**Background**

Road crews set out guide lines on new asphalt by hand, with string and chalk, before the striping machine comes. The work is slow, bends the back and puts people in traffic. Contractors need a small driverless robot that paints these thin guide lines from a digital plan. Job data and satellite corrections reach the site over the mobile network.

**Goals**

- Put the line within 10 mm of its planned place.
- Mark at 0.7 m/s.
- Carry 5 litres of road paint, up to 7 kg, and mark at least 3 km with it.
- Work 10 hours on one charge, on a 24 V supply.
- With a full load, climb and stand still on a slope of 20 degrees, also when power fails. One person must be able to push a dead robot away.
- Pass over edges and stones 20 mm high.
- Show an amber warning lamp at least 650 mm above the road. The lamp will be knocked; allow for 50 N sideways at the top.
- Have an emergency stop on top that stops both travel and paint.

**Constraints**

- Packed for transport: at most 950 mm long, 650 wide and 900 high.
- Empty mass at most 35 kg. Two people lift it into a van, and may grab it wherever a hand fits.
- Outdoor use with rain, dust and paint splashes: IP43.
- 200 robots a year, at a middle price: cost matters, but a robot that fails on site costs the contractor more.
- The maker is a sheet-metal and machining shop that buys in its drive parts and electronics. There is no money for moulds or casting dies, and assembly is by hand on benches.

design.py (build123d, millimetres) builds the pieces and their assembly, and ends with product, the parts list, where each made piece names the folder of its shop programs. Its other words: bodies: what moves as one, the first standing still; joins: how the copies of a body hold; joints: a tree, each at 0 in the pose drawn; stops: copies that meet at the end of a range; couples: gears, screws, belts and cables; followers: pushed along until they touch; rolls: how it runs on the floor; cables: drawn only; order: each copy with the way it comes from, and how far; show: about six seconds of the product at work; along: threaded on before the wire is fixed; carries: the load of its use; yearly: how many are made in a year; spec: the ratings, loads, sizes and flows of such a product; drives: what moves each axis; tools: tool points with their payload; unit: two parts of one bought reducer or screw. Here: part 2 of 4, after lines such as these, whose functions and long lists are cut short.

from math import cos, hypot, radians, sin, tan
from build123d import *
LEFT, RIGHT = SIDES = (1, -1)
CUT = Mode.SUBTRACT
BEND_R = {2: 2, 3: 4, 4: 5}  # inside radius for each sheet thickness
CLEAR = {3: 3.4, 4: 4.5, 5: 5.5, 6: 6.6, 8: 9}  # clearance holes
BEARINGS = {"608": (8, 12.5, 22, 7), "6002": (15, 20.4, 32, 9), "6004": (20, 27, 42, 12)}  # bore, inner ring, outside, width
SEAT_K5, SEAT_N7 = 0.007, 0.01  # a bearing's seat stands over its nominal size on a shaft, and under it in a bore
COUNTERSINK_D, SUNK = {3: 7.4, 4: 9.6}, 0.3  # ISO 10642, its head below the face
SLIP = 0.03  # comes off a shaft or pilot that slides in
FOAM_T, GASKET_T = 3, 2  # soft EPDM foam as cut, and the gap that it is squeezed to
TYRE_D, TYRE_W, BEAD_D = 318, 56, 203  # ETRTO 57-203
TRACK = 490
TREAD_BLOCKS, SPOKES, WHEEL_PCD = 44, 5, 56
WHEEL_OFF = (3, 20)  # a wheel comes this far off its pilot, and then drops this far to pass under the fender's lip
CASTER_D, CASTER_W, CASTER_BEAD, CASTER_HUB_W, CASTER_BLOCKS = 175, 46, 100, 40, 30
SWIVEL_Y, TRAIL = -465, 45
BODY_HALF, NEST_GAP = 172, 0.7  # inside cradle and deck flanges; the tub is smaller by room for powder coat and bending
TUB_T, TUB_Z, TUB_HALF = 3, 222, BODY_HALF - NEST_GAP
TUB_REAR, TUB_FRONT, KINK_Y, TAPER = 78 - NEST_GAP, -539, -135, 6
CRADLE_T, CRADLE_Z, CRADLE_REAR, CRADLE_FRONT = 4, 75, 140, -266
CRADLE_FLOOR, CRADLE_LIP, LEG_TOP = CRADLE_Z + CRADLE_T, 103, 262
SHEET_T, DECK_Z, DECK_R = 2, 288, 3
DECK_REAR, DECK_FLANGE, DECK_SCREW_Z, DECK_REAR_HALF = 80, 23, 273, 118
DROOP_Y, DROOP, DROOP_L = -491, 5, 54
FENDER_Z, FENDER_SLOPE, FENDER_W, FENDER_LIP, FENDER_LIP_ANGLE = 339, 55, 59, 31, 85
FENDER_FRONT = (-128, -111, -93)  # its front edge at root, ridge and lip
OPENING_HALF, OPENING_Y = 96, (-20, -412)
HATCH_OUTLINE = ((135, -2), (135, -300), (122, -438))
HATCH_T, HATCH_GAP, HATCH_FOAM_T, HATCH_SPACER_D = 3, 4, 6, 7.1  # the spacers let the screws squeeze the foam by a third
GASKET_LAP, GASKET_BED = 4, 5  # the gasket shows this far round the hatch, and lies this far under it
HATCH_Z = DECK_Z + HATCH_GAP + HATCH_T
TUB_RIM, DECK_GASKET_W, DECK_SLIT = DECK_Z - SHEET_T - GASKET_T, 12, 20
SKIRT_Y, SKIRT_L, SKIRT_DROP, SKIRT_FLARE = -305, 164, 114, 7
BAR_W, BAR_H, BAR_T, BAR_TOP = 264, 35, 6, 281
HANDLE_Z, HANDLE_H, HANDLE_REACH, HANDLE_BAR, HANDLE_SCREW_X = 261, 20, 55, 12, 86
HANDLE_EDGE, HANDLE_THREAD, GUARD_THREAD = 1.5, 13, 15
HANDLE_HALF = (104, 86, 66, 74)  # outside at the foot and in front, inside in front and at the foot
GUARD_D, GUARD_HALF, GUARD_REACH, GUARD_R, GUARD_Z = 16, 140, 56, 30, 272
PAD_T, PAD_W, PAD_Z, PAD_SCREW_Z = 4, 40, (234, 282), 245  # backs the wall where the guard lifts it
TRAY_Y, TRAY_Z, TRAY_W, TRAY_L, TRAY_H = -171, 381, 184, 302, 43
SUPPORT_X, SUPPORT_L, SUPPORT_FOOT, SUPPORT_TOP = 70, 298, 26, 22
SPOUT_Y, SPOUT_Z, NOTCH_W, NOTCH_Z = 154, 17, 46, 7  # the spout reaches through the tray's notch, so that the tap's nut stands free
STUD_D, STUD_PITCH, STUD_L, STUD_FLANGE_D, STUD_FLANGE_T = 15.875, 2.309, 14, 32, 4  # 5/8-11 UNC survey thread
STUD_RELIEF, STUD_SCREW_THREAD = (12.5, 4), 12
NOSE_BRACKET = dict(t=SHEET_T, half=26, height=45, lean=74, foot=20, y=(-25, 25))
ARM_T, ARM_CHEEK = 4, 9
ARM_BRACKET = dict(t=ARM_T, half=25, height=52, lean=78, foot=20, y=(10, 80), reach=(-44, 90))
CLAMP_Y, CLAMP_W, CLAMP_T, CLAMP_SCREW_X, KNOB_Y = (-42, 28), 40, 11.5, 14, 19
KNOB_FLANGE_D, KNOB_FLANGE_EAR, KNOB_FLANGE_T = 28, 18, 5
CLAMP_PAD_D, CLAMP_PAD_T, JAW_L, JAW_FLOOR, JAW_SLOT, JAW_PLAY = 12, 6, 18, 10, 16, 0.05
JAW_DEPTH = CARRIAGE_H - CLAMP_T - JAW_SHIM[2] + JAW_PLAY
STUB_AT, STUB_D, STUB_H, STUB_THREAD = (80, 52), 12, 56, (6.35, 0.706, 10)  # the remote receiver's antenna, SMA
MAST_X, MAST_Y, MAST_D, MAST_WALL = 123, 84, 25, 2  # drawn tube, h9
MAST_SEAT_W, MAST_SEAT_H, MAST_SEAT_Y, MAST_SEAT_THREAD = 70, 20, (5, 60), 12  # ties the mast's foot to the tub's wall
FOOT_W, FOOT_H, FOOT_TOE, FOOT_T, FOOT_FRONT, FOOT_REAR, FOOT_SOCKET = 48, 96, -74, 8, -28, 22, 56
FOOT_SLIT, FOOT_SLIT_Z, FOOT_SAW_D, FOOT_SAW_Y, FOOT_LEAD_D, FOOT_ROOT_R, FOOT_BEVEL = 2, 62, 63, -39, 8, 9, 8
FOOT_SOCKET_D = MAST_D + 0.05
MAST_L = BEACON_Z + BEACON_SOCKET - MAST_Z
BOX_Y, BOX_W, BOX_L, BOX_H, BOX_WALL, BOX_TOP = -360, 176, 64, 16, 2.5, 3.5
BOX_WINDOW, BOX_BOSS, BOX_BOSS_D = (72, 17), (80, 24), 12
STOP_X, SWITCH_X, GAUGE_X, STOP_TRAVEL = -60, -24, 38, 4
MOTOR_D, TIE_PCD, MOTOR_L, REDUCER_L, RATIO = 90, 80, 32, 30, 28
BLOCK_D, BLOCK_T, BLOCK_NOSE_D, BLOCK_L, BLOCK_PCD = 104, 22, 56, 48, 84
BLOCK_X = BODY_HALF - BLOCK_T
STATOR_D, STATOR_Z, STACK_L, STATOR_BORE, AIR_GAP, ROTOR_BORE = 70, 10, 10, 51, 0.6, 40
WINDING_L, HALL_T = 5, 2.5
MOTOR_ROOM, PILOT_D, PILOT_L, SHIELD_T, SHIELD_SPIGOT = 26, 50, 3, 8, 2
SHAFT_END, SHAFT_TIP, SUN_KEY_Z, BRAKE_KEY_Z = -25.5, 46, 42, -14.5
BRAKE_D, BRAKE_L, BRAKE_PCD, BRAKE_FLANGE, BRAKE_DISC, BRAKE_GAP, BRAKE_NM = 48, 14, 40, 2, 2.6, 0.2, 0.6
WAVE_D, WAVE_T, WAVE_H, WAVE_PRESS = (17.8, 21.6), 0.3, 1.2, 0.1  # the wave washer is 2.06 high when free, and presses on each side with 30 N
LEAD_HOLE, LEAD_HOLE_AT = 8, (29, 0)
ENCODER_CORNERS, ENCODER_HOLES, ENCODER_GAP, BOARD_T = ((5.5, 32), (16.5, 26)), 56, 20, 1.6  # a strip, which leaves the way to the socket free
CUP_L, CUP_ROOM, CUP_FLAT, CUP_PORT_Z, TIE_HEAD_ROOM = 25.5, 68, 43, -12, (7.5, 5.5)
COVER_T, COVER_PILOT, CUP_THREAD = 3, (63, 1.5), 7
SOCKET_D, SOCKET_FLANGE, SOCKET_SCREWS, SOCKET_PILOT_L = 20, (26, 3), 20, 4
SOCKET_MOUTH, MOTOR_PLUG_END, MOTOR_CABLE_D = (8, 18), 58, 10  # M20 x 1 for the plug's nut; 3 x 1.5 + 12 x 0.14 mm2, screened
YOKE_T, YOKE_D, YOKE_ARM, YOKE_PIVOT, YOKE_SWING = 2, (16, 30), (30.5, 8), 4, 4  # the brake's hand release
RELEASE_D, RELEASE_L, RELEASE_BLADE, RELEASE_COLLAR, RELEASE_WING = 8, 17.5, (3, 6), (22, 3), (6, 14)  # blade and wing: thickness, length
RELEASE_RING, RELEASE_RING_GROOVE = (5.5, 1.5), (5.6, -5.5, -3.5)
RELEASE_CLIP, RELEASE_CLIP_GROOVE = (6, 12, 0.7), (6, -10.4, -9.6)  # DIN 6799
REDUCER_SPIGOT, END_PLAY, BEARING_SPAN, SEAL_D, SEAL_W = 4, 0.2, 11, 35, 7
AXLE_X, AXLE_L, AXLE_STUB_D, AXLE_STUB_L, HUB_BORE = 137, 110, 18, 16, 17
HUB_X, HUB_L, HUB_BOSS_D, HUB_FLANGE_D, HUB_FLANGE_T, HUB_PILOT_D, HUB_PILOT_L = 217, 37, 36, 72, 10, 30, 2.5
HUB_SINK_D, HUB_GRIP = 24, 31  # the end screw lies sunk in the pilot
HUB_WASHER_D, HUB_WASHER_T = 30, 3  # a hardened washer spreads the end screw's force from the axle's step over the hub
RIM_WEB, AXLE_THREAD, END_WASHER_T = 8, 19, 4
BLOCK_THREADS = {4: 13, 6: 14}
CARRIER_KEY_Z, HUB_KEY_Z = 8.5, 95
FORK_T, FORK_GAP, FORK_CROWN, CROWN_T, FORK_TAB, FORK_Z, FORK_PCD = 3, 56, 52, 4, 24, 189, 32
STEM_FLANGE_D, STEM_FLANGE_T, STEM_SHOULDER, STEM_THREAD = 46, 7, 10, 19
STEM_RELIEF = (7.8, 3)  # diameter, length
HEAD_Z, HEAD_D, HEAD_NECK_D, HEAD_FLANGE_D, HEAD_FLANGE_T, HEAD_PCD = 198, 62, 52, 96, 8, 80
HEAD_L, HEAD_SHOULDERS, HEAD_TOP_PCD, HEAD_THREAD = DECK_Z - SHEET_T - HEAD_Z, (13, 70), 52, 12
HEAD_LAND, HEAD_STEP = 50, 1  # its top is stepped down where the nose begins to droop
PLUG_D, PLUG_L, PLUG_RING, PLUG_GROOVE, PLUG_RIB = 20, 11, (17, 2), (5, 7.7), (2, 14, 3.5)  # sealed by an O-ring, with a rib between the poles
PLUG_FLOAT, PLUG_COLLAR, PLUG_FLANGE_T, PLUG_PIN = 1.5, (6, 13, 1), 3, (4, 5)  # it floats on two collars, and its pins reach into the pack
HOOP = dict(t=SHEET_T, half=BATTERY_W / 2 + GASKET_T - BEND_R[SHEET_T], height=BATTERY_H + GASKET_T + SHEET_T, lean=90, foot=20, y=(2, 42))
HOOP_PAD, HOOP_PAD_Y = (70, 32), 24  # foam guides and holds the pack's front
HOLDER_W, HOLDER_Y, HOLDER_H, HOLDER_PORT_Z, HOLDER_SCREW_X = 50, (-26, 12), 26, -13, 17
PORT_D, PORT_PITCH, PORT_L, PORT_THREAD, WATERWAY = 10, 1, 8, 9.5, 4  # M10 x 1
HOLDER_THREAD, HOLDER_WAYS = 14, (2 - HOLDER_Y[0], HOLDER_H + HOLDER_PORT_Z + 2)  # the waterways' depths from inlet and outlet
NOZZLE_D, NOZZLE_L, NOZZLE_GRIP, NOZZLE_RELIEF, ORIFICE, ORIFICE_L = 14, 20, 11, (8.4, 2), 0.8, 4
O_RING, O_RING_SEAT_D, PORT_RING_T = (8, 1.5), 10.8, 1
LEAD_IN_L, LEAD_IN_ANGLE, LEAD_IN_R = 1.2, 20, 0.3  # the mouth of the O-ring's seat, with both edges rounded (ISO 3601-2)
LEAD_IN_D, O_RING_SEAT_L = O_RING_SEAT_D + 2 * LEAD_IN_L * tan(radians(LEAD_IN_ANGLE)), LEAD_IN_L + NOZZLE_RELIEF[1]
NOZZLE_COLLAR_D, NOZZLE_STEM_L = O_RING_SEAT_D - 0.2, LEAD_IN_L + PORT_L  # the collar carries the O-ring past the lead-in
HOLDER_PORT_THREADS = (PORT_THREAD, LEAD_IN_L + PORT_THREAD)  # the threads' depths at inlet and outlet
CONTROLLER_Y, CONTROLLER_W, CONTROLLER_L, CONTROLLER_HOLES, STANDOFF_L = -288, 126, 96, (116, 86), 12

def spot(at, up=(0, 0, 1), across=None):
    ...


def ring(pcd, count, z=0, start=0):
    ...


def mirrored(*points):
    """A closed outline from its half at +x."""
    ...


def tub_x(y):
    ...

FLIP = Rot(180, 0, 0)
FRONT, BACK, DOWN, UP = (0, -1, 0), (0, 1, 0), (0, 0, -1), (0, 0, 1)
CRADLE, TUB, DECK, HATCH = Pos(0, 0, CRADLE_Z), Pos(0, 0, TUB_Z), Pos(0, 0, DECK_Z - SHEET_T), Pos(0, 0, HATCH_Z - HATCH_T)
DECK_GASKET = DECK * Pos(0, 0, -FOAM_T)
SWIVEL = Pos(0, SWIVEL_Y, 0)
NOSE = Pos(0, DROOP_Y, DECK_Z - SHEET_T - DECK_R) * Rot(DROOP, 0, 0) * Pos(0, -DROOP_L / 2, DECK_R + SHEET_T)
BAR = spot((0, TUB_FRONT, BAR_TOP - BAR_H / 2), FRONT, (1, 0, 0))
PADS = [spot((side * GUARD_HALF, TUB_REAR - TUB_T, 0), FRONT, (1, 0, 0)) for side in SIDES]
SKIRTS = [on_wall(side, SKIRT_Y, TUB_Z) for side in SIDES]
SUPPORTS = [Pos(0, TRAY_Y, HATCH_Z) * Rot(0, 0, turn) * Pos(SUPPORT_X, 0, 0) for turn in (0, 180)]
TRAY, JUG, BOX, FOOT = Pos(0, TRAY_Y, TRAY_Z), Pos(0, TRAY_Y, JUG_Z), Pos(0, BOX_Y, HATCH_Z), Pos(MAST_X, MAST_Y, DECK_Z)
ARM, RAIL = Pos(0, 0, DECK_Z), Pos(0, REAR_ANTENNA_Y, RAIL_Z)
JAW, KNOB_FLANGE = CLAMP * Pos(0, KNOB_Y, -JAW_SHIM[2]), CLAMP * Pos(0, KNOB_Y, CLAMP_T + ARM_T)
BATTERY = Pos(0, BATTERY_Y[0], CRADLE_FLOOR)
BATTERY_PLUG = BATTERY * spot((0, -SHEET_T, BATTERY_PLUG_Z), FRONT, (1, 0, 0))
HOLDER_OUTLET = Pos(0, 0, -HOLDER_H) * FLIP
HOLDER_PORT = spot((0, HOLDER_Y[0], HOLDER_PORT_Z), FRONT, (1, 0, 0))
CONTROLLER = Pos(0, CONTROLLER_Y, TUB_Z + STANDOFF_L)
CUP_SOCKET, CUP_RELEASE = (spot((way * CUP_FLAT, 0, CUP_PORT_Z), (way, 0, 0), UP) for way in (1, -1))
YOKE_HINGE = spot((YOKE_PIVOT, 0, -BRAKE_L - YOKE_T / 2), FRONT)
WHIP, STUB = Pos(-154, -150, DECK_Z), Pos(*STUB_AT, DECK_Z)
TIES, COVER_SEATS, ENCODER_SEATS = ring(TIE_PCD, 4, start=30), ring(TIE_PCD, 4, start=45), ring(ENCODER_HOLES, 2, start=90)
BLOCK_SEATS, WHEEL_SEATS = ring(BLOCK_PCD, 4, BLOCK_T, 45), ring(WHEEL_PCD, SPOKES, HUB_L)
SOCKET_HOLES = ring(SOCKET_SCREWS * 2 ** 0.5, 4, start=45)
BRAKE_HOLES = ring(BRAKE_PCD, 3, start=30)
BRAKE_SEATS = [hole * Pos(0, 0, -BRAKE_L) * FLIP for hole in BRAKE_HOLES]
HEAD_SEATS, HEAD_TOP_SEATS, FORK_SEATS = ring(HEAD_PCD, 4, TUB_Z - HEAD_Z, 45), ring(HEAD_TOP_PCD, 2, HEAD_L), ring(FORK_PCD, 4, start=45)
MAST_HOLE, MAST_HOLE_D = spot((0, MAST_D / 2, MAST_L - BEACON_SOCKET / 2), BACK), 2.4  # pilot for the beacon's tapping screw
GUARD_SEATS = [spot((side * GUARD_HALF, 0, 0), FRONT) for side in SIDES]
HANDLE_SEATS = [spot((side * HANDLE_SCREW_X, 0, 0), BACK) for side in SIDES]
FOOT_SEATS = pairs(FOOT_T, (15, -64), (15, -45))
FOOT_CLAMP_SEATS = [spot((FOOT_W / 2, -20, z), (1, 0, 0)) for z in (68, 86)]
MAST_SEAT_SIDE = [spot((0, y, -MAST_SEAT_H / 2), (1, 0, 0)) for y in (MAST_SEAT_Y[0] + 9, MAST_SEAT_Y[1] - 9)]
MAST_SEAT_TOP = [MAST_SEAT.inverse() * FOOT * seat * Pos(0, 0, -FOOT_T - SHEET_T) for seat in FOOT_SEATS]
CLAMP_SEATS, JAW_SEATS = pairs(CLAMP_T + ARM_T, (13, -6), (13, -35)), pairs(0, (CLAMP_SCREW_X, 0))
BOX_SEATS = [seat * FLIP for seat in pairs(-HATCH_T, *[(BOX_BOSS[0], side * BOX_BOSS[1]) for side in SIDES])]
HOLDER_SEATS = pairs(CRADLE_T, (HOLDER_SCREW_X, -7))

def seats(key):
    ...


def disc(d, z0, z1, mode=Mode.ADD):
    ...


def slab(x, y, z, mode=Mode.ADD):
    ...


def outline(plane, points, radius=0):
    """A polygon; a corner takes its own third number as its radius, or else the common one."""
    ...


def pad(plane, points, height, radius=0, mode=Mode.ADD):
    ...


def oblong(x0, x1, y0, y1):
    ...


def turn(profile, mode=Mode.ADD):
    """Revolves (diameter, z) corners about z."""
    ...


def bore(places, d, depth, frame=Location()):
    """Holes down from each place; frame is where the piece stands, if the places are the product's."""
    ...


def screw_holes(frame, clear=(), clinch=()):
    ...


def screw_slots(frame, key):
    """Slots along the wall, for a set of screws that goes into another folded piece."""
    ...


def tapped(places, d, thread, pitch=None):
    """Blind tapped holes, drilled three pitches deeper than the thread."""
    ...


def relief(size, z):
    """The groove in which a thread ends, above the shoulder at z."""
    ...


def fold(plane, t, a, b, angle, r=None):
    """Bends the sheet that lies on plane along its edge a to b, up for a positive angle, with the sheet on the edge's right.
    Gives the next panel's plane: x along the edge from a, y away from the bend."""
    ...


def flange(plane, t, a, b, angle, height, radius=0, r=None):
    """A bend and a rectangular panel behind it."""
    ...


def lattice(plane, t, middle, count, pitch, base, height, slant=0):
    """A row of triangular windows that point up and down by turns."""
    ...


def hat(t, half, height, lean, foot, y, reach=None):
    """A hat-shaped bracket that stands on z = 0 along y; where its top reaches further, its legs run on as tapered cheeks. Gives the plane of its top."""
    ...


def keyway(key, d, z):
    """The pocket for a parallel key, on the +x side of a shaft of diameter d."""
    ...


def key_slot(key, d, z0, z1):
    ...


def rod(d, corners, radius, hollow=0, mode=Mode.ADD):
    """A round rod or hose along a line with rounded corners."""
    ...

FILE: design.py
def make_deck():
    """Of high-strength sheet, so that a fender bears half the robot's weight at its lip."""
    t, r, a = SHEET_T, DECK_R, radians(FENDER_SLOPE)
    slope = (FENDER_Z - DECK_Z - (2 * r + t) * (1 - cos(a))) / sin(a)
    edge = lambda side, y: (side * (tub_x(y) + (NEST_GAP - r) / cos(radians(TAPER))), y)
    root, ridge, lip = (DECK_REAR - y for y in FENDER_FRONT)
    rear, half, neck, drop = DECK_REAR - t - r, DECK_REAR_HALF, tub_x(DROOP_Y) - DECK_SLIT, DECK_FLANGE - t - r
    with BuildPart() as deck:
        pad(Plane.XY, mirrored((half, rear), (half, rear - 3), (half + 3, rear - 3), (half + 3, DECK_REAR), (BODY_HALF, DECK_REAR), (BODY_HALF, FENDER_FRONT[0]),
                               (BODY_HALF - 6, FENDER_FRONT[0]), (BODY_HALF - 6, KINK_Y), edge(LEFT, KINK_Y), edge(LEFT, DROOP_Y + 1), (neck, DROOP_Y + 1), (neck, DROOP_Y)), t)
        flange(Plane.XY, t, (-half, rear), (half, rear), -90, drop, 4, r)
        nose, wide = fold(Plane.XY, t, (neck, DROOP_Y), (-neck, DROOP_Y), -DROOP, r), lambda y: tub_x(DROOP_Y - y) + NEST_GAP + t
        pad(nose, [(neck + x, y) for x, y in mirrored((neck, 0), (neck, 1), (wide(1), 1), (wide(DROOP_L), DROOP_L))], t)
        for side in SIDES:
            flange(Plane.XY, t, *[edge(side, KINK_Y), edge(side, DROOP_Y + 1)][::side], -90, drop, 4, r)
            back = lambda points, length: [(u if side == LEFT else length - u, *rest) for u, *rest in points]  # u counts from the rear edge
            ramp = fold(Plane.XY, t, *[(side * BODY_HALF, DECK_REAR), (side * BODY_HALF, FENDER_FRONT[0])][::side], FENDER_SLOPE, r)
            pad(ramp, back([(0, 0), (root, 0), (ridge, slope), (0, slope)], root), t)
            top = fold(ramp, t, *back([(0, slope), (ridge, slope)], root)[::side], -FENDER_SLOPE, r)
            pad(top, back([(0, 0), (ridge, 0), (lip, FENDER_W), (0, FENDER_W)], ridge), t)
            bore([top.location * Pos(u, v, t) for u, v in back([(25, 30), (123, 30)], ridge)], 6, t + 1)
            skirt = fold(top, t, *back([(0, FENDER_W), (lip, FENDER_W)], ridge)[::side], -FENDER_LIP_ANGLE, r)
            pad(skirt, [(0, 0), (lip, 0), (lip, FENDER_LIP - 9), (lip - 9, FENDER_LIP), (9, FENDER_LIP), (0, FENDER_LIP - 9)], t)
            lattice(skirt, t, (lip / 2, 14), 13, 10.5, 15, -13)
        pad(Plane.XY, oblong(-OPENING_HALF, OPENING_HALF, *OPENING_Y), t, 8, CUT)
        screw_holes(DECK, clear=("foot", "head top"), clinch=("nose bracket", "arm bracket", "strainer"))
        screw_slots(DECK, "deck")
        bore(seats("hatch"), HATCH_SPACER_D, HATCH_T + HATCH_GAP + t + 1, DECK)
        bore([SWIVEL * Pos(0, 0, DECK_Z)], BEARINGS["6002"][2] + 0.4, t + 1, DECK)
        bore([STUB], STUB_THREAD[0] + 0.15, t + 1, DECK)
    return deck.part


def make_deck_gasket():
    """Stuck under the deck, it lies on the tub's rim and closes the deck's bend reliefs from below"""
    t, w, lobe = FOAM_T, DECK_GASKET_W, tub_x(DROOP_Y) - DECK_SLIT - 8
    bend = DROOP_Y + (BEND_R[t] + t - DECK_R) * tan(radians(DROOP / 2))
    half, length, wall = tub_x(bend), DROOP_Y - TUB_FRONT - 0.5, TUB_HALF - TUB_T
    with BuildPart() as gasket:
        pad(Plane.XY, mirrored((TUB_HALF, TUB_REAR), (TUB_HALF, KINK_Y), (half, bend)), t)
        pad(Plane.XY, mirrored((TUB_HALF - w, TUB_REAR - w), (TUB_HALF - w, KINK_Y), (tub_x(bend + w) - w, bend + w), (lobe, bend + w), (lobe, bend)), t, mode=CUT)
        nose = fold(Plane.XY, t, (half, bend), (lobe, bend), -DROOP)
        fold(Plane.XY, t, (-lobe, bend), (-half, bend), -DROOP)
        on_nose = lambda *points: [(half + x, y) for x, y in mirrored(*points)]
        pad(nose, on_nose((half, 0), (tub_x(TUB_FRONT), length)), t)
        pad(nose, on_nose((lobe, 0), (lobe, w), (tub_x(bend - w) - w, w), (tub_x(TUB_FRONT + w) - w, length - w)), t, mode=CUT)
        pad(Plane.XY, oblong(wall - MAST_SEAT_W, wall, MAST_SEAT_Y[0] - 1, MAST_SEAT_Y[1] + 1), t, mode=CUT)
        bore(seats("nose bracket") + seats("arm bracket"), 10, ARM_T + SHEET_T + t + 1, DECK_GASKET)
    return gasket.part


def box_window(plane, depth):
    """The way for the switches and their leads"""
    x, y = BOX_WINDOW
    pad(plane, oblong(-x, x, -y, y), depth, 5, CUT)


def make_hatch():
    with BuildPart() as hatch:
        pad(Plane.XY, mirrored(*HATCH_OUTLINE), HATCH_T, 8)
        box_window(Plane.XY.shift_origin((0, BOX_Y, 0)), HATCH_T)
        screw_holes(HATCH, clear=("hatch", "box"), clinch=("support",))
    return hatch.part


def make_gasket():
    """A narrow ring, which the hatch squeezes all round without bowing."""
    edge = outline(Plane.XY, mirrored(*HATCH_OUTLINE), 8)
    with BuildPart() as gasket:
        extrude(offset(edge, GASKET_LAP, mode=Mode.PRIVATE), amount=HATCH_FOAM_T, dir=UP)
        extrude(offset(edge, -GASKET_BED, mode=Mode.PRIVATE), amount=HATCH_FOAM_T, dir=UP, mode=CUT)
    return gasket.part


def make_box_gasket():
    """Lies between the hatch and the ledge inside the control box"""
    x, y, r = BOX_W / 2 - BOX_WALL - 0.5, BOX_L / 2 - BOX_WALL - 0.5, BOX_BOSS_D / 2 + 0.5
    u, v = BOX_BOSS[0] - r, BOX_BOSS[1] - r
    quarter = [(x, v), (u, v, r), (u, y)]
    half = [(a, -b, *rest) for a, b, *rest in reversed(quarter)] + quarter
    with BuildPart() as gasket:
        pad(Plane.XY, half + [(-a, -b, *rest) for a, b, *rest in half], FOAM_T)
        box_window(Plane.XY, FOAM_T)
    return gasket.part


def make_left_skirt():
    toe, heel = (SKIRT_L, 12), (14, SKIRT_DROP)
    slant = Vector(heel) - Vector(toe)
    middle = (Vector(heel) + Vector(toe)) / 2 + Vector(-slant.Y, slant.X).normalized() * 13
    with BuildPart() as skirt:
        pad(Plane.XY, [(0, 0), (0, LEG_TOP - TUB_Z, 4), (-SKIRT_L, LEG_TOP - TUB_Z, 4), (-SKIRT_L, 0)], SHEET_T)
        flare = fold(Plane.XY, SHEET_T, (0, 0), (-SKIRT_L, 0), SKIRT_FLARE)
        pad(flare, [(0, 0), (SKIRT_L, 0), (*toe, 4), (*heel, 4), (0, SKIRT_DROP - 22, 4)], SHEET_T)
        lattice(flare, SHEET_T, middle + slant * 0.04, 12, 11, 15, 12, Vector(1, 0).get_signed_angle(-slant, Vector(0, 0, 1)))
        bore(seats("skirt")[:2], CLEAR[5], SHEET_T + 1, SKIRTS[0])
    return skirt.part


def make_right_skirt():
    return mirror(make_left_skirt(), Plane.YZ)


def make_nose_bar():
    with BuildPart() as bar:
        pad(Plane.XY, oblong(-BAR_W / 2, BAR_W / 2, -BAR_H / 2, BAR_H / 2), BAR_T, 5)
        screw_holes(BAR, clear=("bar", "handle"))
    return bar.part


def handle_outline():
    foot, front, inner_front, inner_foot = HANDLE_HALF
    half = [(inner_front, HANDLE_BAR - HANDLE_REACH, 7), (inner_foot, 0), (foot, 0), (foot, -7, 6), (front, -HANDLE_REACH, 8)]
    return outline(Plane.XY, half + [(-x, *rest) for x, *rest in reversed(half)])


def make_nose_handle():
    with BuildPart() as handle:
        extrude(handle_outline(), amount=HANDLE_H / 2, both=True)
        chamfer(handle.edges().group_by(Axis.Z)[0] + handle.edges().group_by(Axis.Z)[-1], HANDLE_EDGE)
        tapped(HANDLE_SEATS, 6, HANDLE_THREAD)
    return handle.part


def make_rear_guard():
    with BuildPart() as guard:
        rod(GUARD_D, [(-GUARD_HALF, 0, 0), (-GUARD_HALF, GUARD_REACH, 0), (GUARD_HALF, GUARD_REACH, 0), (GUARD_HALF, 0, 0)], GUARD_R)
        tapped(GUARD_SEATS, 6, GUARD_THREAD)
    return guard.part


def make_guard_pad():
    with BuildPart() as backing:
        pad(Plane.XY, oblong(-PAD_W / 2, PAD_W / 2, *PAD_Z), PAD_T, 4)
        screw_holes(PADS[0], clear=("guard",), clinch=("pad",))
    return backing.part


def make_mast_seat():
    with BuildPart() as seat:
        slab((-MAST_SEAT_W, 0), MAST_SEAT_Y, (-MAST_SEAT_H, 0))
        tapped(MAST_SEAT_TOP, 5, MAST_SEAT_THREAD)
        tapped(MAST_SEAT_SIDE, 6, MAST_SEAT_THREAD)
    return seat.part


def make_battery_hoop():
    with BuildPart() as hoop:
        top = hat(**HOOP)
        flange(top, SHEET_T, (34, HOOP["y"][0]), (-34, HOOP["y"][0]), -90, 50, 5)  # the pack stops here
        screw_holes(BATTERY, clear=("hoop",), clinch=("plug",))
        bore([BATTERY_PLUG], PLUG_D + 2 * PLUG_FLOAT + 0.5, SHEET_T + 1, BATTERY)
    return hoop.part


def make_hoop_pad():
    x, y = HOOP_PAD[0] / 2, HOOP_PAD[1] / 2
    with BuildPart() as guide:
        pad(Plane.XY, oblong(-x, x, -y, y), FOAM_T, 3)
    return guide.part


# On the deck

def make_tray_support():
    t, r, half = SHEET_T, BEND_R[SHEET_T], SUPPORT_L / 2
    height = TRAY_Z - HATCH_Z - 2 * (t + r)
    with BuildPart() as support:
        pad(Plane.XY, [(r, -half), (r + SUPPORT_FOOT, -half, 8), (r + SUPPORT_FOOT, half, 8), (r, half)], t)
        web = flange(Plane.XY, t, (r, -half), (r, half), 90, height)
        flange(web, t, (0, height), (SUPPORT_L, height), -90, SUPPORT_TOP, 4)
        for u0, u1 in ((22, half - 14), (half + 14, SUPPORT_L - 22)):
            pad(web, oblong(u0, u1, 8, height - 10), t, 8, CUT)
        screw_holes(SUPPORTS[0], clear=("support",), clinch=("tray",))
    return support.part


def make_tray():
    t, inset = SHEET_T, SHEET_T + BEND_R[SHEET_T]
    x, y, height = TRAY_W / 2 - inset, TRAY_L / 2 - inset, TRAY_H - inset
    with BuildPart() as tray:
        pad(Plane.XY, oblong(-x, x, -y, y), t)
        for side in SIDES:
            wall = flange(Plane.XY, t, (side * x, side * y), (side * x, -side * y), 90, height)
            for u0, u1 in ((8, y - 11), (y + 11, 2 * y - 8)):
                pad(wall, oblong(u0, u1, 9, height - 8), t, 2, CUT)
            end = fold(Plane.XY, t, (-side * x, side * y), (side * x, side * y), 90)
            pad(end, [(0, 0), (2 * x, 0), (2 * x, 2), (2 * x + inset, 4), (2 * x + inset, height, 3), (-inset, height, 3), (-inset, 4), (0, 2)], t)
            pad(Plane.XY, oblong(-42, 42, side * 14, side * 116), t, 10, CUT)
        with BuildSketch(Plane.XZ.offset(-y + 16)):  # the jug is lifted out of this notch with its tap
            SlotCenterPoint((0, TRAY_H), (0, NOTCH_Z + NOTCH_W / 2), NOTCH_W)
        extrude(amount=-30, mode=CUT)
        screw_holes(TRAY, clear=("tray",))
    return tray.part


def make_nose_bracket():
    with BuildPart() as bracket:
        hat(**NOSE_BRACKET)
        screw_holes(NOSE, clear=("nose bracket", "front stud"))
    return bracket.part


def make_arm_bracket():
    with BuildPart() as bracket:
        hat(**ARM_BRACKET)
        screw_holes(ARM, clear=("arm bracket", "carriage", "clamp block", "jaw"))
        bore([KNOB_FLANGE], CLEAR[6], ARM_T + 1, ARM)
    return bracket.part


def make_clamp_block():
    with BuildPart() as block:
        pad(Plane.XY, oblong(-CLAMP_W / 2, CLAMP_W / 2, *CLAMP_Y), CLAMP_T)
        bore(CLAMP_SEATS, 4, CLAMP_T + ARM_T + 1)
        top = Pos(0, KNOB_Y, CLAMP_T)
        bore([top * seat for seat in JAW_SEATS], CLEAR[5], CLAMP_T + 1)
        bore([top], CLAMP_PAD_D + 0.2, CLAMP_T + 1)
    return block.part


def make_clamp_jaw():
    """Its two screws hold it to the knob's flange, so that the knob's force doesn't pass through the carriage."""
    with BuildPart() as jaw:
        slab((-CLAMP_W / 2, CLAMP_W / 2), (-JAW_L / 2, JAW_L / 2), (-JAW_DEPTH - JAW_FLOOR, 0))
        slab((-JAW_SLOT / 2, JAW_SLOT / 2), (-JAW_L, JAW_L), (-JAW_DEPTH, 0), CUT)
        bore(JAW_SEATS, 5, JAW_DEPTH + JAW_FLOOR + 1)
    return jaw.part


def make_clamp_pad():
    return make_sleeve(0, CLAMP_PAD_D, CLAMP_PAD_T)


def knob_flange_blank():
    """A round boss and two ears, joined by their tangents."""
    boss, ear, x = KNOB_FLANGE_D / 2, KNOB_FLANGE_EAR / 2, CLAMP_SCREW_X
    a = (boss - ear) / x
    b = (1 - a * a) ** 0.5
    with BuildPart() as blank:
        with BuildSketch():
            Circle(boss)
            with PolarLocations(0, 2):
                Polygon((boss * a, -boss * b), (x + ear * a, -ear * b), (x + ear * a, ear * b), (boss * a, boss * b), align=None)
            with Locations(*JAW_SEATS):
                Circle(ear)
                Circle(CLEAR[5] / 2, mode=CUT)
        extrude(amount=KNOB_FLANGE_T)
    return blank.part


def make_knob_flange():
    with BuildPart() as nut:
        add(knob_flange_blank())
        disc(6, 0, KNOB_FLANGE_T, CUT)
    return nut.part


STUD_PROFILE = [(0, 0), (STUD_FLANGE_D - 1, 0), (STUD_FLANGE_D, 0.5), (STUD_FLANGE_D, STUD_FLANGE_T), (STUD_D, STUD_FLANGE_T),
                (STUD_D, STUD_FLANGE_T + STUD_L - 1.5), (STUD_D - 3, STUD_FLANGE_T + STUD_L), (0, STUD_FLANGE_T + STUD_L)]


def make_antenna_stud():
    with BuildPart() as stud:
        turn(STUD_PROFILE)
        relief(STUD_RELIEF, STUD_FLANGE_T)
        tapped([FLIP], 4, STUD_SCREW_THREAD)
    return stud.part


FOOT_SIDE = [(FOOT_TOE, 0), (FOOT_REAR, 0), (FOOT_REAR, FOOT_H), (FOOT_FRONT, FOOT_H), (FOOT_FRONT, FOOT_T, FOOT_ROOT_R), (FOOT_TOE, FOOT_T)]


def make_mast_foot():
    x = FOOT_W / 2
    with BuildPart() as foot:
        pad(Plane.YZ.offset(-x), FOOT_SIDE, FOOT_W)
        chamfer(foot.edges().filter_by(Axis.Z).group_by(Axis.Y)[-1], FOOT_BEVEL)
        turn([(0, FOOT_H - FOOT_SOCKET), (FOOT_SOCKET_D, FOOT_H - FOOT_SOCKET), (FOOT_SOCKET_D, FOOT_H - 0.5), (FOOT_SOCKET_D + 1, FOOT_H), (0, FOOT_H)], CUT)
        disc(FOOT_LEAD_D, 0, FOOT_H, CUT)
        with BuildSketch(Plane.YZ):  # the saw's slit
            with Locations((FOOT_SAW_Y, FOOT_SLIT_Z + FOOT_H / 2)):
                SlotCenterToCenter(FOOT_H, FOOT_SAW_D, rotation=90)
        extrude(amount=FOOT_SLIT / 2, both=True, mode=CUT)
        bore(FOOT_SEATS, CLEAR[5], FOOT_T + 1)
        bore(FOOT_CLAMP_SEATS, CLEAR[5], x)
        bore(FOOT_CLAMP_SEATS, 5, FOOT_W + 1)
    return foot.part


def make_mast():
    with BuildPart() as mast:
        disc(MAST_D, 0, MAST_L)
        disc(MAST_D - 2 * MAST_WALL, 0, MAST_L, CUT)
        bore([MAST_HOLE], MAST_HOLE_D, 2 * MAST_WALL)
    return mast.part


def make_control_box():
    x, y = BOX_W / 2, BOX_L / 2
    with BuildPart() as box:
        pad(Plane.XY, oblong(-x, x, -y, y), BOX_H, 4)
        fillet(box.edges().group_by(Axis.Z)[-1], 1.5)
        room = oblong(BOX_WALL - x, x - BOX_WALL, BOX_WALL - y, y - BOX_WALL)
        pad(Plane.XY, room, GASKET_T, 2, CUT)
        pad(Plane.XY.offset(GASKET_T + BOX_WALL), room, BOX_H - BOX_TOP - GASKET_T - BOX_WALL, 2, CUT)
        box_window(Plane.XY.offset(GASKET_T), BOX_WALL)  # the ledge round it presses the gasket
        with Locations(*[(seat.position.X, seat.position.Y) for seat in BOX_SEATS]):
            disc(BOX_BOSS_D, 0, BOX_H - BOX_TOP)
            disc(2.3, 0, 11, CUT)
        bore([Pos(STOP_X, 0, BOX_H), Pos(SWITCH_X, 0, BOX_H)], 16.2, 4)
        slab((GAUGE_X - 29.2, GAUGE_X + 29.2), (-14.2, 14.2), (0, BOX_H), CUT)
    return box.part


# Gear motor, each piece turned about z, which points to the wheel
# The faces between block, reducer, housing, shield, socket and cover take a film of flange sealant, which is not drawn

FRONT_BEARING_Z, REAR_BEARING_Z = MOTOR_ROOM, SHIELD_SPIGOT - BEARINGS["608"][3]
INNER_BEARING_Z = REDUCER_SPIGOT + END_PLAY
OUTER_BEARING_Z = INNER_BEARING_Z + BEARINGS["6004"][3] + BEARING_SPAN
MOTOR_SEAT, AXLE_SEAT = (BEARINGS[size][2] - SEAT_N7 for size in ("608", "6004"))
SLIDING_SEAT = BEARINGS["608"][2] + 0.01  # H7: the rear bearing floats on its wave washer
HOUSING_OUTSIDE = [(MOTOR_D - 1, 0), (MOTOR_D, 0.5), (MOTOR_D, MOTOR_L - 0.5), (MOTOR_D - 1, MOTOR_L), (PILOT_D - SLIP, MOTOR_L),
                   (PILOT_D - SLIP, MOTOR_L + PILOT_L - 0.7), (PILOT_D - 1, MOTOR_L + PILOT_L - 0.2)]
HOUSING_INSIDE = [(STATOR_D + 1, 0), (STATOR_D + 0.05, 0.5), (STATOR_D + 0.05, STATOR_Z + STACK_L), (STATOR_D - 2.5, STATOR_Z + STACK_L), (STATOR_D - 2.5, MOTOR_ROOM),
                  (22.6, MOTOR_ROOM), (MOTOR_SEAT, MOTOR_ROOM + 0.3), (MOTOR_SEAT, MOTOR_ROOM + 7), (18, MOTOR_ROOM + 7), (18, MOTOR_L + PILOT_L - 0.2)]
CUP_FLOOR, CUP_RIM = -SHIELD_T, -SHIELD_T - CUP_L
SHIELD_OUTSIDE = [(MOTOR_D - 1, CUP_RIM), (MOTOR_D, CUP_RIM + 0.5), (MOTOR_D, 0), (STATOR_D, 0), (STATOR_D, SHIELD_SPIGOT - 0.5), (STATOR_D - 1, SHIELD_SPIGOT)]

CUP_INSIDE = [(CUP_ROOM + 1, CUP_RIM), (CUP_ROOM, CUP_RIM + 0.5), (CUP_ROOM, CUP_FLOOR)]
SHIELD_INSIDE = [(18, CUP_FLOOR), (18, REAR_BEARING_Z - WAVE_H), (SLIDING_SEAT, REAR_BEARING_Z - WAVE_H), (SLIDING_SEAT, SHIELD_SPIGOT - 0.3), (22.6, SHIELD_SPIGOT)]
CUP_PORTS = [Pos(0, 0, CUP_FLOOR) * port for port in (CUP_SOCKET, CUP_RELEASE)]
COVER_OUTSIDE = [(MOTOR_D - 1, -COVER_T), (MOTOR_D, 0.5 - COVER_T), (MOTOR_D, 0), (CUP_ROOM - 0.1, 0), (CUP_ROOM - 0.1, COVER_PILOT[1] - 0.3), (CUP_ROOM - 0.7, COVER_PILOT[1])]
COVER_INSIDE = [COVER_PILOT, (COVER_PILOT[0], 0)]
RELEASE_TOP = RELEASE_COLLAR[1] + RELEASE_WING[1]
RELEASE_OUTSIDE = [(RELEASE_D - 1.1, -RELEASE_L), (RELEASE_D - 0.1, 0.5 - RELEASE_L), (RELEASE_D - 0.1, 0), (RELEASE_COLLAR[0], 0), (RELEASE_COLLAR[0], RELEASE_TOP - 2),
                   (RELEASE_COLLAR[0] - 4, RELEASE_TOP)]
SHAFT_OUTSIDE = [(7.4, SHAFT_END), (8 - SLIP, SHAFT_END + 0.3), (8 - SLIP, REAR_BEARING_Z - 1.5), (8 + SEAT_K5, REAR_BEARING_Z - 1),
                 (8 + SEAT_K5, SHIELD_SPIGOT), (11, SHIELD_SPIGOT), (11, STATOR_Z - 2), (ROTOR_BORE - 1, STATOR_Z - 2),
                 (ROTOR_BORE - SLIP, STATOR_Z - 1.5), (ROTOR_BORE - SLIP, STATOR_Z + STACK_L + 2), (ROTOR_BORE + 3, STATOR_Z + STACK_L + 2), (ROTOR_BORE + 3, STATOR_Z + STACK_L + 4),
                 (11, STATOR_Z + STACK_L + 4), (11, FRONT_BEARING_Z), (8 + SEAT_K5, FRONT_BEARING_Z), (8 + SEAT_K5, FRONT_BEARING_Z + 8), (8 - SLIP, FRONT_BEARING_Z + 8.5),
                 (8 - SLIP, SHAFT_TIP + 0.5), (7, SHAFT_TIP + 1)]
BLOCK_OUTSIDE = [(BLOCK_D - 1, 0), (BLOCK_D, 0.5), (BLOCK_D, BLOCK_T - 0.5), (BLOCK_D - 1, BLOCK_T), (BLOCK_NOSE_D, BLOCK_T), (BLOCK_NOSE_D, BLOCK_L - 3), (BLOCK_NOSE_D - 6, BLOCK_L)]
BLOCK_INSIDE = [(43, 0), (AXLE_SEAT, 0.5), (AXLE_SEAT, OUTER_BEARING_Z + 12), (SEAL_D, OUTER_BEARING_Z + 12), (SEAL_D, BLOCK_L - 0.5), (SEAL_D + 1, BLOCK_L)]
COLLAR_Z, STEP_Z = BLOCK_X + OUTER_BEARING_Z - AXLE_X, HUB_X - HUB_WASHER_T - AXLE_X
AXLE_OUTSIDE = [(AXLE_STUB_D - 1, 0), (AXLE_STUB_D - SLIP, 0.5), (AXLE_STUB_D - SLIP, AXLE_STUB_L), (19, AXLE_STUB_L), (20 + SEAT_K5, AXLE_STUB_L + 0.5),
                (20 + SEAT_K5, COLLAR_Z - BEARING_SPAN), (25, COLLAR_Z - BEARING_SPAN), (25, COLLAR_Z), (20 + SEAT_K5, COLLAR_Z), (20 + SEAT_K5, STEP_Z - 1),
                (19.4, STEP_Z), (HUB_BORE - SLIP, STEP_Z), (HUB_BORE - SLIP, AXLE_L - 0.5), (HUB_BORE - 1, AXLE_L)]
HUB_OUTSIDE = [(HUB_BOSS_D - 2, 0), (HUB_BOSS_D, 1), (HUB_BOSS_D, HUB_L - HUB_FLANGE_T), (HUB_FLANGE_D - 1, HUB_L - HUB_FLANGE_T), (HUB_FLANGE_D, HUB_L - HUB_FLANGE_T + 0.5),
               (HUB_FLANGE_D, HUB_L - 0.5), (HUB_FLANGE_D - 1, HUB_L), (HUB_PILOT_D - 0.1, HUB_L), (HUB_PILOT_D - 0.1, HUB_L + HUB_PILOT_L - 0.5), (HUB_PILOT_D - 1, HUB_L + HUB_PILOT_L)]
HUB_INSIDE = [(HUB_BORE + 0.6, 0), (HUB_BORE, 0.3), (HUB_BORE, HUB_GRIP), (HUB_SINK_D, HUB_GRIP), (HUB_SINK_D, HUB_L + HUB_PILOT_L)]
MAGNET_D, MAGNET_H = 6, 2.5


def solid(outside):
    return [(0, outside[0][1]), *outside, (0, outside[-1][1])]


def make_motor_housing():
    with BuildPart() as housing:
        turn(HOUSING_OUTSIDE + HOUSING_INSIDE[::-1])
        bore([tie * FLIP for tie in TIES], CLEAR[4], MOTOR_L + 1)
    return housing.part


def make_end_shield():
    """Every lead ends on this piece, so that the cover comes off with none attached."""
    r, (socket_port, release_port) = MOTOR_D / 2, CUP_PORTS
    on_rim = lambda places: [place * Pos(0, 0, CUP_RIM) * FLIP for place in places]
    with BuildPart() as shield:
        turn(SHIELD_OUTSIDE + (CUP_INSIDE + SHIELD_INSIDE)[::-1])
        for side in SIDES:
            slab((side * CUP_FLAT, side * r), (-r, r), (CUP_RIM, 0), CUT)
        for places, d in ((ENCODER_SEATS + BRAKE_HOLES, 3), ([Pos(*LEAD_HOLE_AT)], LEAD_HOLE)):
            bore([place * Pos(0, 0, SHIELD_SPIGOT) for place in places], d, SHIELD_T + SHIELD_SPIGOT)
        bore(TIES, CLEAR[4], -CUP_RIM)
        bore(on_rim(TIES), *TIE_HEAD_ROOM)
        tapped(on_rim(COVER_SEATS) + [socket_port * hole for hole in SOCKET_HOLES], 3, CUP_THREAD)
        bore([socket_port], SOCKET_D, CUP_FLAT - CUP_ROOM / 2 + 2)
        bore([release_port], RELEASE_D, CUP_FLAT - CUP_ROOM / 2 + 2)
        with Locations(release_port):  # lead-in for the O-ring
            CounterSinkHole(RELEASE_D / 2, RELEASE_D / 2 + 0.5, 2, 90)
    return shield.part


def make_rotor_shaft():
    """Of austenitic steel, which doesn't short the field of the magnet in its end."""
    with BuildPart() as shaft:
        turn(solid(SHAFT_OUTSIDE))
        disc(MAGNET_D + 0.05, SHAFT_END, SHAFT_END + MAGNET_H, CUT)
        keyway("sun", 8, SUN_KEY_Z)
        keyway("brake", 8, BRAKE_KEY_Z)
    return shaft.part


def make_axle_block():
    with BuildPart() as block:
        turn(BLOCK_OUTSIDE + BLOCK_INSIDE[::-1])
        Box(MOTOR_D, MOTOR_D, 2 * BLOCK_L, mode=Mode.INTERSECT)
        tapped([tie * FLIP for tie in TIES], 4, BLOCK_THREADS[4])
        tapped(BLOCK_SEATS, 6, BLOCK_THREADS[6])
    return block.part


def make_axle():
    with BuildPart() as axle:
        turn(solid(AXLE_OUTSIDE))
        keyway("carrier", AXLE_STUB_D, CARRIER_KEY_Z)
        keyway("hub", HUB_BORE, HUB_KEY_Z)
        tapped([Pos(0, 0, AXLE_L)], 8, AXLE_THREAD)
    return axle.part


def make_wheel_hub():
    with BuildPart() as hub:
        turn(HUB_OUTSIDE + HUB_INSIDE[::-1])
        key_slot("hub", HUB_BORE, 0, HUB_L + HUB_PILOT_L)
        bore(WHEEL_SEATS, 6, HUB_FLANGE_T + 1)
    return hub.part


def make_motor_cover():
    with BuildPart() as cover:
        turn([(0, -COVER_T), *COVER_OUTSIDE, *COVER_INSIDE, (0, 0)])
        with Locations(*[seat * Pos(0, 0, -COVER_T) * FLIP for seat in COVER_SEATS]):
            CounterSinkHole(CLEAR[3] / 2, COUNTERSINK_D[3] / 2, COVER_T, 90)
    return cover.part


def make_release_key():
    """With its wing upright the brake works. A quarter turn brings the blade's round edge under the brake's yoke, where it stays, and the wheel runs free."""
    d, r = RELEASE_COLLAR[0], RELEASE_COLLAR[0] / 2
    with BuildPart() as key:
        turn(solid(RELEASE_OUTSIDE))
        for groove_d, z0, z1 in (RELEASE_RING_GROOVE, RELEASE_CLIP_GROOVE):
            turn(oblong(groove_d, d, z0, z1), CUT)
        for side in SIDES:
            slab((side * RELEASE_BLADE[0] / 2, side * r), (-r, r), (-RELEASE_L, RELEASE_BLADE[1] - RELEASE_L), CUT)
            slab((side * RELEASE_WING[0] / 2, side * r), (-r, r), (RELEASE_COLLAR[1], RELEASE_TOP), CUT)
    return key.part


ENCODER_OUTLINE = mirrored(*ENCODER_CORNERS, *[(x, -y) for x, y in reversed(ENCODER_CORNERS)])


def make_encoder_board():
    with BuildPart() as board:
        pad(Plane.XY, ENCODER_OUTLINE, BOARD_T)
        bore([seat * Pos(0, 0, BOARD_T) for seat in ENCODER_SEATS], 3.2, BOARD_T + 1)
    return board.part


def make_controller_board():
    with BuildPart() as board:
        pad(Plane.XY, oblong(-CONTROLLER_W / 2, CONTROLLER_W / 2, -CONTROLLER_L / 2, CONTROLLER_L / 2), BOARD_T)
        bore(seats("controller"), 3.2, BOARD_T + 1, CONTROLLER)
    return board.part


# Caster's swivel and fork. The lower bearing carries the nose. The nut clamps the upper one's inner ring on the stem's
# shoulder, and its outer ring floats in the head, so that the nut's force doesn't pass through the balls.

LOWER_SWIVEL_Z, UPPER_SWIVEL_Z = HEAD_SHOULDERS[0] - BEARINGS["6004"][3], HEAD_SHOULDERS[1] + END_PLAY
STEM_STEP = HEAD_Z - FORK_Z + UPPER_SWIVEL_Z
STEM_TOP = STEM_STEP + BEARINGS["6002"][3] - 1
STEM_OUTSIDE = [(STEM_FLANGE_D - 1, 0), (STEM_FLANGE_D, 0.5), (STEM_FLANGE_D, STEM_FLANGE_T - 0.5), (STEM_FLANGE_D - 1, STEM_FLANGE_T), (25, STEM_FLANGE_T), (25, STEM_SHOULDER),
                (20 + SEAT_K5, STEM_SHOULDER), (20 + SEAT_K5, STEM_SHOULDER + 13), (19.5, STEM_SHOULDER + 14), (19.5, STEM_STEP - 0.3), (18.9, STEM_STEP), (15 + SEAT_K5, STEM_STEP),
                (15 + SEAT_K5, STEM_TOP - 0.5), (14, STEM_TOP), (10, STEM_TOP), (10, STEM_TOP + STEM_THREAD - 1), (8, STEM_TOP + STEM_THREAD)]
HEAD_FACE, FLOATING_SEAT = TUB_Z - HEAD_Z, BEARINGS["6002"][2] + 0.01
HEAD_OUTSIDE = [(HEAD_NECK_D - 1, 0), (HEAD_NECK_D, 0.5), (HEAD_NECK_D, HEAD_FACE - HEAD_FLANGE_T), (HEAD_FLANGE_D - 1, HEAD_FACE - HEAD_FLANGE_T),
                (HEAD_FLANGE_D, HEAD_FACE - HEAD_FLANGE_T + 0.5), (HEAD_FLANGE_D, HEAD_FACE), (HEAD_D, HEAD_FACE), (HEAD_D, HEAD_L - 0.5), (HEAD_D - 1, HEAD_L)]
HEAD_INSIDE = [(43, 0), (AXLE_SEAT, 0.5), (AXLE_SEAT, HEAD_SHOULDERS[0]), (37, HEAD_SHOULDERS[0]), (37, HEAD_SHOULDERS[1] - 5), (28, HEAD_SHOULDERS[1] - 5),
               (28, HEAD_SHOULDERS[1]), (FLOATING_SEAT, HEAD_SHOULDERS[1]), (FLOATING_SEAT, HEAD_L - 0.5), (33, HEAD_L)]


def make_caster_head():
    with BuildPart() as head:
        turn(HEAD_OUTSIDE + HEAD_INSIDE[::-1])
        for side in SIDES:
            slab((-HEAD_D, HEAD_D), (side * HEAD_LAND / 2, side * HEAD_D), (HEAD_L - HEAD_STEP, HEAD_L), CUT)
        bore(HEAD_SEATS, 6, HEAD_FLANGE_T + 1)
        tapped(HEAD_TOP_SEATS, 5, HEAD_THREAD)
    return head.part


def make_caster_stem():
    with BuildPart() as stem:
        turn(solid(STEM_OUTSIDE))
        relief(STEM_RELIEF, STEM_TOP)
        bore([seat * FLIP for seat in FORK_SEATS], 5, STEM_FLANGE_T + 1)
    return stem.part


def make_fork_crown():
    x, y = FORK_GAP / 2, FORK_CROWN / 2
    with BuildPart() as crown:
        pad(Plane.XY, oblong(-x, x, -y, y), CROWN_T)
        pad(Plane.XY, oblong(-x - FORK_T, x + FORK_T, -FORK_TAB / 2, FORK_TAB / 2), CROWN_T)
        bore([seat * FLIP for seat in FORK_SEATS], CLEAR[5], CROWN_T + 1)
    return crown.part


def make_fork_leg():
    """x runs aft from the swivel's axis, y up from the crown's top."""
    y, notch, drop = FORK_CROWN / 2, FORK_TAB / 2 + 0.1, FORK_Z - CASTER_D / 2
    with BuildPart() as leg:
        pad(Plane.XY, [(-y, 0), (-notch, 0), (-notch, -CROWN_T), (notch, -CROWN_T), (notch, 0), (y, 0), (y, -25, 20), (TRAIL + 20, -drop - 15, 13),
                       (TRAIL - 9, -drop - 15, 13), (-y, -25, 20)], FORK_T)
        bore([Pos(TRAIL, -drop, FORK_T)], 8.4, FORK_T + 1)
    return leg.part


# Nozzle

NOZZLE_OUTSIDE = [(4, -NOZZLE_L), (NOZZLE_D, -NOZZLE_GRIP), (NOZZLE_D, 0), (NOZZLE_COLLAR_D, 0), (NOZZLE_COLLAR_D, LEAD_IN_L), (PORT_D, O_RING_SEAT_L),
                  (PORT_D, NOZZLE_STEM_L - 0.8), (PORT_D - 1.6, NOZZLE_STEM_L)]
O_RING_SEAT = [(NOZZLE_D, -1), (NOZZLE_D, 0), (LEAD_IN_D, 0, LEAD_IN_R), (O_RING_SEAT_D, LEAD_IN_L, LEAD_IN_R), (O_RING_SEAT_D, O_RING_SEAT_L)]


def holder_outline():
    return outline(Plane.XY, oblong(-HOLDER_W / 2, HOLDER_W / 2, *HOLDER_Y), 4)


def make_nozzle_holder():
    with BuildPart() as holder:
        extrude(holder_outline(), amount=-HOLDER_H)
        for port, port_thread, depth in zip((HOLDER_PORT, HOLDER_OUTLET), HOLDER_PORT_THREADS, HOLDER_WAYS):
            tapped([port], PORT_D, port_thread, PORT_PITCH)
            bore([port], WATERWAY, depth)
        turn([(d, z - HOLDER_H, *radius) for d, z, *radius in solid(O_RING_SEAT)], CUT)
        tapped([seat * Pos(0, 0, -CRADLE_T) for seat in HOLDER_SEATS], 4, HOLDER_THREAD)
    return holder.part


def make_nozzle():
    """Its O-ring goes on over a sleeve that covers the thread, with silicone grease."""
    with BuildPart() as nozzle:
        turn(solid(NOZZLE_OUTSIDE))
        relief(NOZZLE_RELIEF, LEAD_IN_L)
        turn([(0, ORIFICE_L - NOZZLE_L - WATERWAY / 2 * tan(radians(20))), (WATERWAY, ORIFICE_L - NOZZLE_L), (WATERWAY, NOZZLE_STEM_L), (0, NOZZLE_STEM_L)], CUT)
        disc(ORIFICE, -NOZZLE_L, 0, CUT)
    return nozzle.part


def make_o_ring(inside, cord):
    with BuildPart() as o_ring:
        Torus((inside + cord) / 2, cord / 2)
    return o_ring.part


# Bought: wheels

def tyre(d, w, bead, seat, grooves):
    """An air-filled tyre with grooves round its crown. Gives the middle and the radius of the crown."""
    r, half, flange_r = d / 2, w / 2, bead / 2 + 7
    shoulder = (r - 0.42 * half, 0.85 * half)
    crown = (shoulder[1] ** 2 + (r - shoulder[0]) ** 2) / (2 * (r - shoulder[0]))
    with BuildSketch(Plane.XZ) as section:
        with BuildLine():
            ThreePointArc(shoulder, (r, 0), (shoulder[0], -shoulder[1]))
            for s in SIDES:
                ThreePointArc((shoulder[0], s * shoulder[1]), ((r + flange_r) / 2, s * half), (flange_r + 0.5, s * seat))
            Polyline((flange_r + 0.5, seat), (bead / 2, seat), (bead / 2, -seat), (flange_r + 0.5, -seat))
        make_face()
        with Locations(((r + bead / 2) / 2, 0)):
            Ellipse((r - bead / 2) / 2 - 5, half - 5, mode=CUT)
        for angle in grooves:
            with Locations(Location((r - crown, 0), angle) * Pos(crown, 0)):
                Rectangle(4, 2.4, mode=CUT)
    revolve(section.sketch, Axis.Z)
    return r - crown, crown


def tread(middle, crown, count, slot):
    """Slanted slots across both shoulders, staggered by half a block."""
    for s in SIDES:
        with Locations(*[at * Rot(0, -s * 33, 0) * Pos(crown, 0, 0) * Rot(14 * s, 0, 0) for at in ring(2 * middle, count, start=s * 90 / count)]):
            Box(*slot, mode=CUT)


def rim_band(bead, seat):
    turn([(bead - 6, -seat - 3), (bead + 14, -seat - 3), (bead + 14, -seat), (bead, -seat), (bead, seat), (bead + 14, seat), (bead + 14, seat + 3), (bead - 6, seat + 3), (bead - 12, 0)])


def make_tyre():
    with BuildPart() as drive_tyre:
        tread(*tyre(TYRE_D, TYRE_W, BEAD_D, 14, (-32, -10, 10, 32)), TREAD_BLOCKS, (6, 3, 24))
    return drive_tyre.part


def make_rim():
    face = HUB_X + HUB_L - TRACK / 2
    with BuildPart() as rim:
        rim_band(BEAD_D, 14)
        with BuildSketch(Plane.XY.offset(face - 4)) as spokes:
            Circle(40)
            with PolarLocations(0, SPOKES):
                Polygon((30, -17), (99, -10), (99, 10), (30, 17), align=None)
                Polygon((46, -8), (95, -3), (95, 3), (46, 8), align=None, mode=CUT)
        extrude(spokes.sketch, amount=RIM_WEB + 4)
        turn(oblong(HUB_FLANGE_D, HUB_FLANGE_D + 6, face + RIM_WEB, face + RIM_WEB + 2))  # raised ring round the bolts
        disc(HUB_FLANGE_D + 2 * WHEEL_OFF[1] + 4, face - 4, face, CUT)
        disc(HUB_PILOT_D, face, face + RIM_WEB, CUT)
        bore(ring(WHEEL_PCD, SPOKES, face + RIM_WEB), CLEAR[6], RIM_WEB + 1)
        with Locations(Rot(0, 0, 180 / SPOKES) * spot((BEAD_D / 2 - 2, 0, 0), (-1, 0, 0.4))):  # valve
            disc(7, 0, 24)
    return rim.part


def make_caster_tyre():
    with BuildPart() as caster_tyre:
        tread(*tyre(CASTER_D, CASTER_W, CASTER_BEAD, 14, (-36, -12, 12, 36)), CASTER_BLOCKS, (5, 2.5, 18))
    return caster_tyre.part


def make_caster_rim():
    half = CASTER_HUB_W / 2
    with BuildPart() as rim:
        rim_band(CASTER_BEAD, 14)
        disc(CASTER_BEAD - 4, -3, 3)
        with PolarLocations(31, 6):
            disc(16, -3, 3, CUT)
        disc(30, -half, half)
        turn([(0, -half), (MOTOR_SEAT, -half), (MOTOR_SEAT, 7 - half), (18, 7 - half), (18, half - 7), (MOTOR_SEAT, half - 7), (MOTOR_SEAT, half), (0, half)], CUT)
    return rim.part


# Bought: inside the gear motors

def coil_sides(mode):
    """The copper in the stator's 18 slots."""
    with PolarLocations(29.6, 18):
        slab((-2.8, 2.8), (-2.4, 2.4), (0, STACK_L), mode)


def make_stator():
    with BuildPart() as stack:
        disc(STATOR_D, 0, STACK_L)
        disc(STATOR_BORE, 0, STACK_L, CUT)
        with PolarLocations(STATOR_BORE / 2, 18):
            slab((-1, 2), (-0.6, 0.6), (0, STACK_L), CUT)
        coil_sides(CUT)
    return stack.part


def make_windings():
    with BuildPart() as windings:
        for z0, z1 in ((-WINDING_L, 0), (STACK_L, STACK_L + WINDING_L)):
            disc(STATOR_D - 4, z0, z1)
            disc(STATOR_BORE + 2.6, z0, z1, CUT)
        coil_sides(Mode.ADD)
        with PolarLocations(30, 18):
            for z in (-WINDING_L, STACK_L + WINDING_L):
                slab((-4, 4), (-0.5, 0.5), (z - 3.5, z + 3.5), CUT)
    return windings.part


def make_hall_board():
    """The rotor goes in through it."""
    with BuildPart() as board:
        disc(STATOR_BORE + 8, -WINDING_L - HALL_T, -WINDING_L)
        disc(STATOR_BORE + 1, -WINDING_L - HALL_T, -WINDING_L, CUT)
    return board.part


def make_rotor():
    d = STATOR_BORE - 2 * AIR_GAP
    with BuildPart() as rotor:
        disc(d, -2, STACK_L + 2)
        disc(ROTOR_BORE, -2, STACK_L + 2, CUT)
        with PolarLocations(d / 2, 20):
            slab((-2.7, 2.7), (-0.25, 0.25), (-2, STACK_L + 2), CUT)
    return rotor.part


def make_brake():
    """Flange, armature and coil; its springs squeeze the disc until the coil draws the armature back."""
    with BuildPart() as brake:
        disc(BRAKE_D, -BRAKE_L, 0)
        disc(BRAKE_D, -BRAKE_FLANGE - BRAKE_DISC, -BRAKE_FLANGE, CUT)
        with Locations(*BRAKE_HOLES):
            disc(5, -BRAKE_L, 0)
        disc(14, -BRAKE_L, 0, CUT)
        with Locations(YOKE_HINGE):  # lugs for the yoke
            for side in SIDES:
                disc(2 * YOKE_T, side * (YOKE_D[1] / 2 + 0.1), side * (YOKE_D[1] / 2 + 2))
            disc(YOKE_T - 0.35, -YOKE_D[1] / 2 - 2, YOKE_D[1] / 2 + 2, CUT)
        bore(BRAKE_SEATS, CLEAR[3], BRAKE_L + 1)
    return brake.part


def make_brake_yoke():
    """Lifted at its arm, it draws the armature back against the brake's springs, which return it. Its two pull rods are not drawn"""
    (inside, outside), (reach, width), z = YOKE_D, YOKE_ARM, (-BRAKE_L - YOKE_T, -BRAKE_L)
    with BuildPart() as yoke:
        disc(outside, *z)
        slab((YOKE_PIVOT, outside), (-outside, outside), z, CUT)
        slab((-reach, 0), (-width / 2, width / 2), z)
        with Locations(YOKE_HINGE):
            disc(YOKE_T - 0.4, -outside / 2 - 2, outside / 2 + 2)
        disc(inside, *z, CUT)
    return yoke.part


def make_e_clip():
    """It opens toward +x."""
    groove, outside, t = RELEASE_CLIP
    with BuildPart() as clip:
        disc(outside, 0, t)
        disc(groove, 0, t, CUT)
        pad(Plane.XY, [(0, -0.44 * groove), (0.3 * groove, -0.44 * groove), (groove, -0.55 * groove), (groove, 0.55 * groove), (0.3 * groove, 0.44 * groove), (0, 0.44 * groove)], t, mode=CUT)
    return clip.part


def make_brake_disc():
    """Drawn released."""
    with BuildPart() as lining:
        disc(BRAKE_PCD - 7, BRAKE_GAP / 2 - BRAKE_FLANGE - BRAKE_DISC, -BRAKE_FLANGE - BRAKE_GAP / 2)
        disc(13, 3 - BRAKE_L, -BRAKE_FLANGE - BRAKE_GAP / 2)
        disc(8, -BRAKE_L, 0, CUT)
        key_slot("brake", 8, -BRAKE_L, 0)
    return lining.part


def make_motor_socket():
    """It is wired outside, pushed into its hole without turning, and screwed on by its flange. Its contacts are not drawn"""
    (floor, mouth), (side, t), d = SOCKET_MOUTH, SOCKET_FLANGE, SOCKET_D
    with BuildPart() as panel_socket:
        turn([(0, -SOCKET_PILOT_L), (d - 0.2, -SOCKET_PILOT_L), (d - 0.2, 0), (d, 0), (d, mouth), (d - 3, mouth), (d - 3, floor), (0, floor)])
        pad(Plane.XY, oblong(-side / 2, side / 2, -side / 2, side / 2), t, 3)
        slab((d / 2 - 2.5, d / 2 - 1), (-1, 1), (floor, mouth))  # key
        bore([hole * Pos(0, 0, t) for hole in SOCKET_HOLES], CLEAR[3], t)
    return panel_socket.part


def make_motor_plug():
    (floor, mouth), d, end = SOCKET_MOUTH, SOCKET_D, MOTOR_PLUG_END
    with BuildPart() as plug:
        turn([(0, floor), (d - 3.2, floor), (d - 3.2, mouth + 0.5), (d, mouth + 0.5), (d, floor), (d + 5, floor), (d + 5, mouth + 6, 1), (d + 1, mouth + 6), (d + 1, end - 12),
              (MOTOR_CABLE_D + 7, end - 9), (MOTOR_CABLE_D + 7, end, 2), (0, end)])
        slab((d / 2 - 2.7, d / 2 - 1.5), (-1.1, 1.1), (floor, mouth + 0.5), CUT)
    return plug.part


def make_reducer_ring():
    end, out = REDUCER_L, REDUCER_L + REDUCER_SPIGOT
    with BuildPart() as case:
        turn([(PILOT_D, 0), (MOTOR_D - 1, 0), (MOTOR_D, 0.5), (MOTOR_D, end - 0.5), (MOTOR_D - 1, end), (42 - SLIP, end), (42 - SLIP, out), (36, out), (36, end - 3),
              (66, end - 3), (66, PILOT_L + 2), (20, PILOT_L + 2), (20, PILOT_L), (PILOT_D, PILOT_L)])
        bore([tie * FLIP for tie in TIES], CLEAR[4], end + 1)
    return case.part
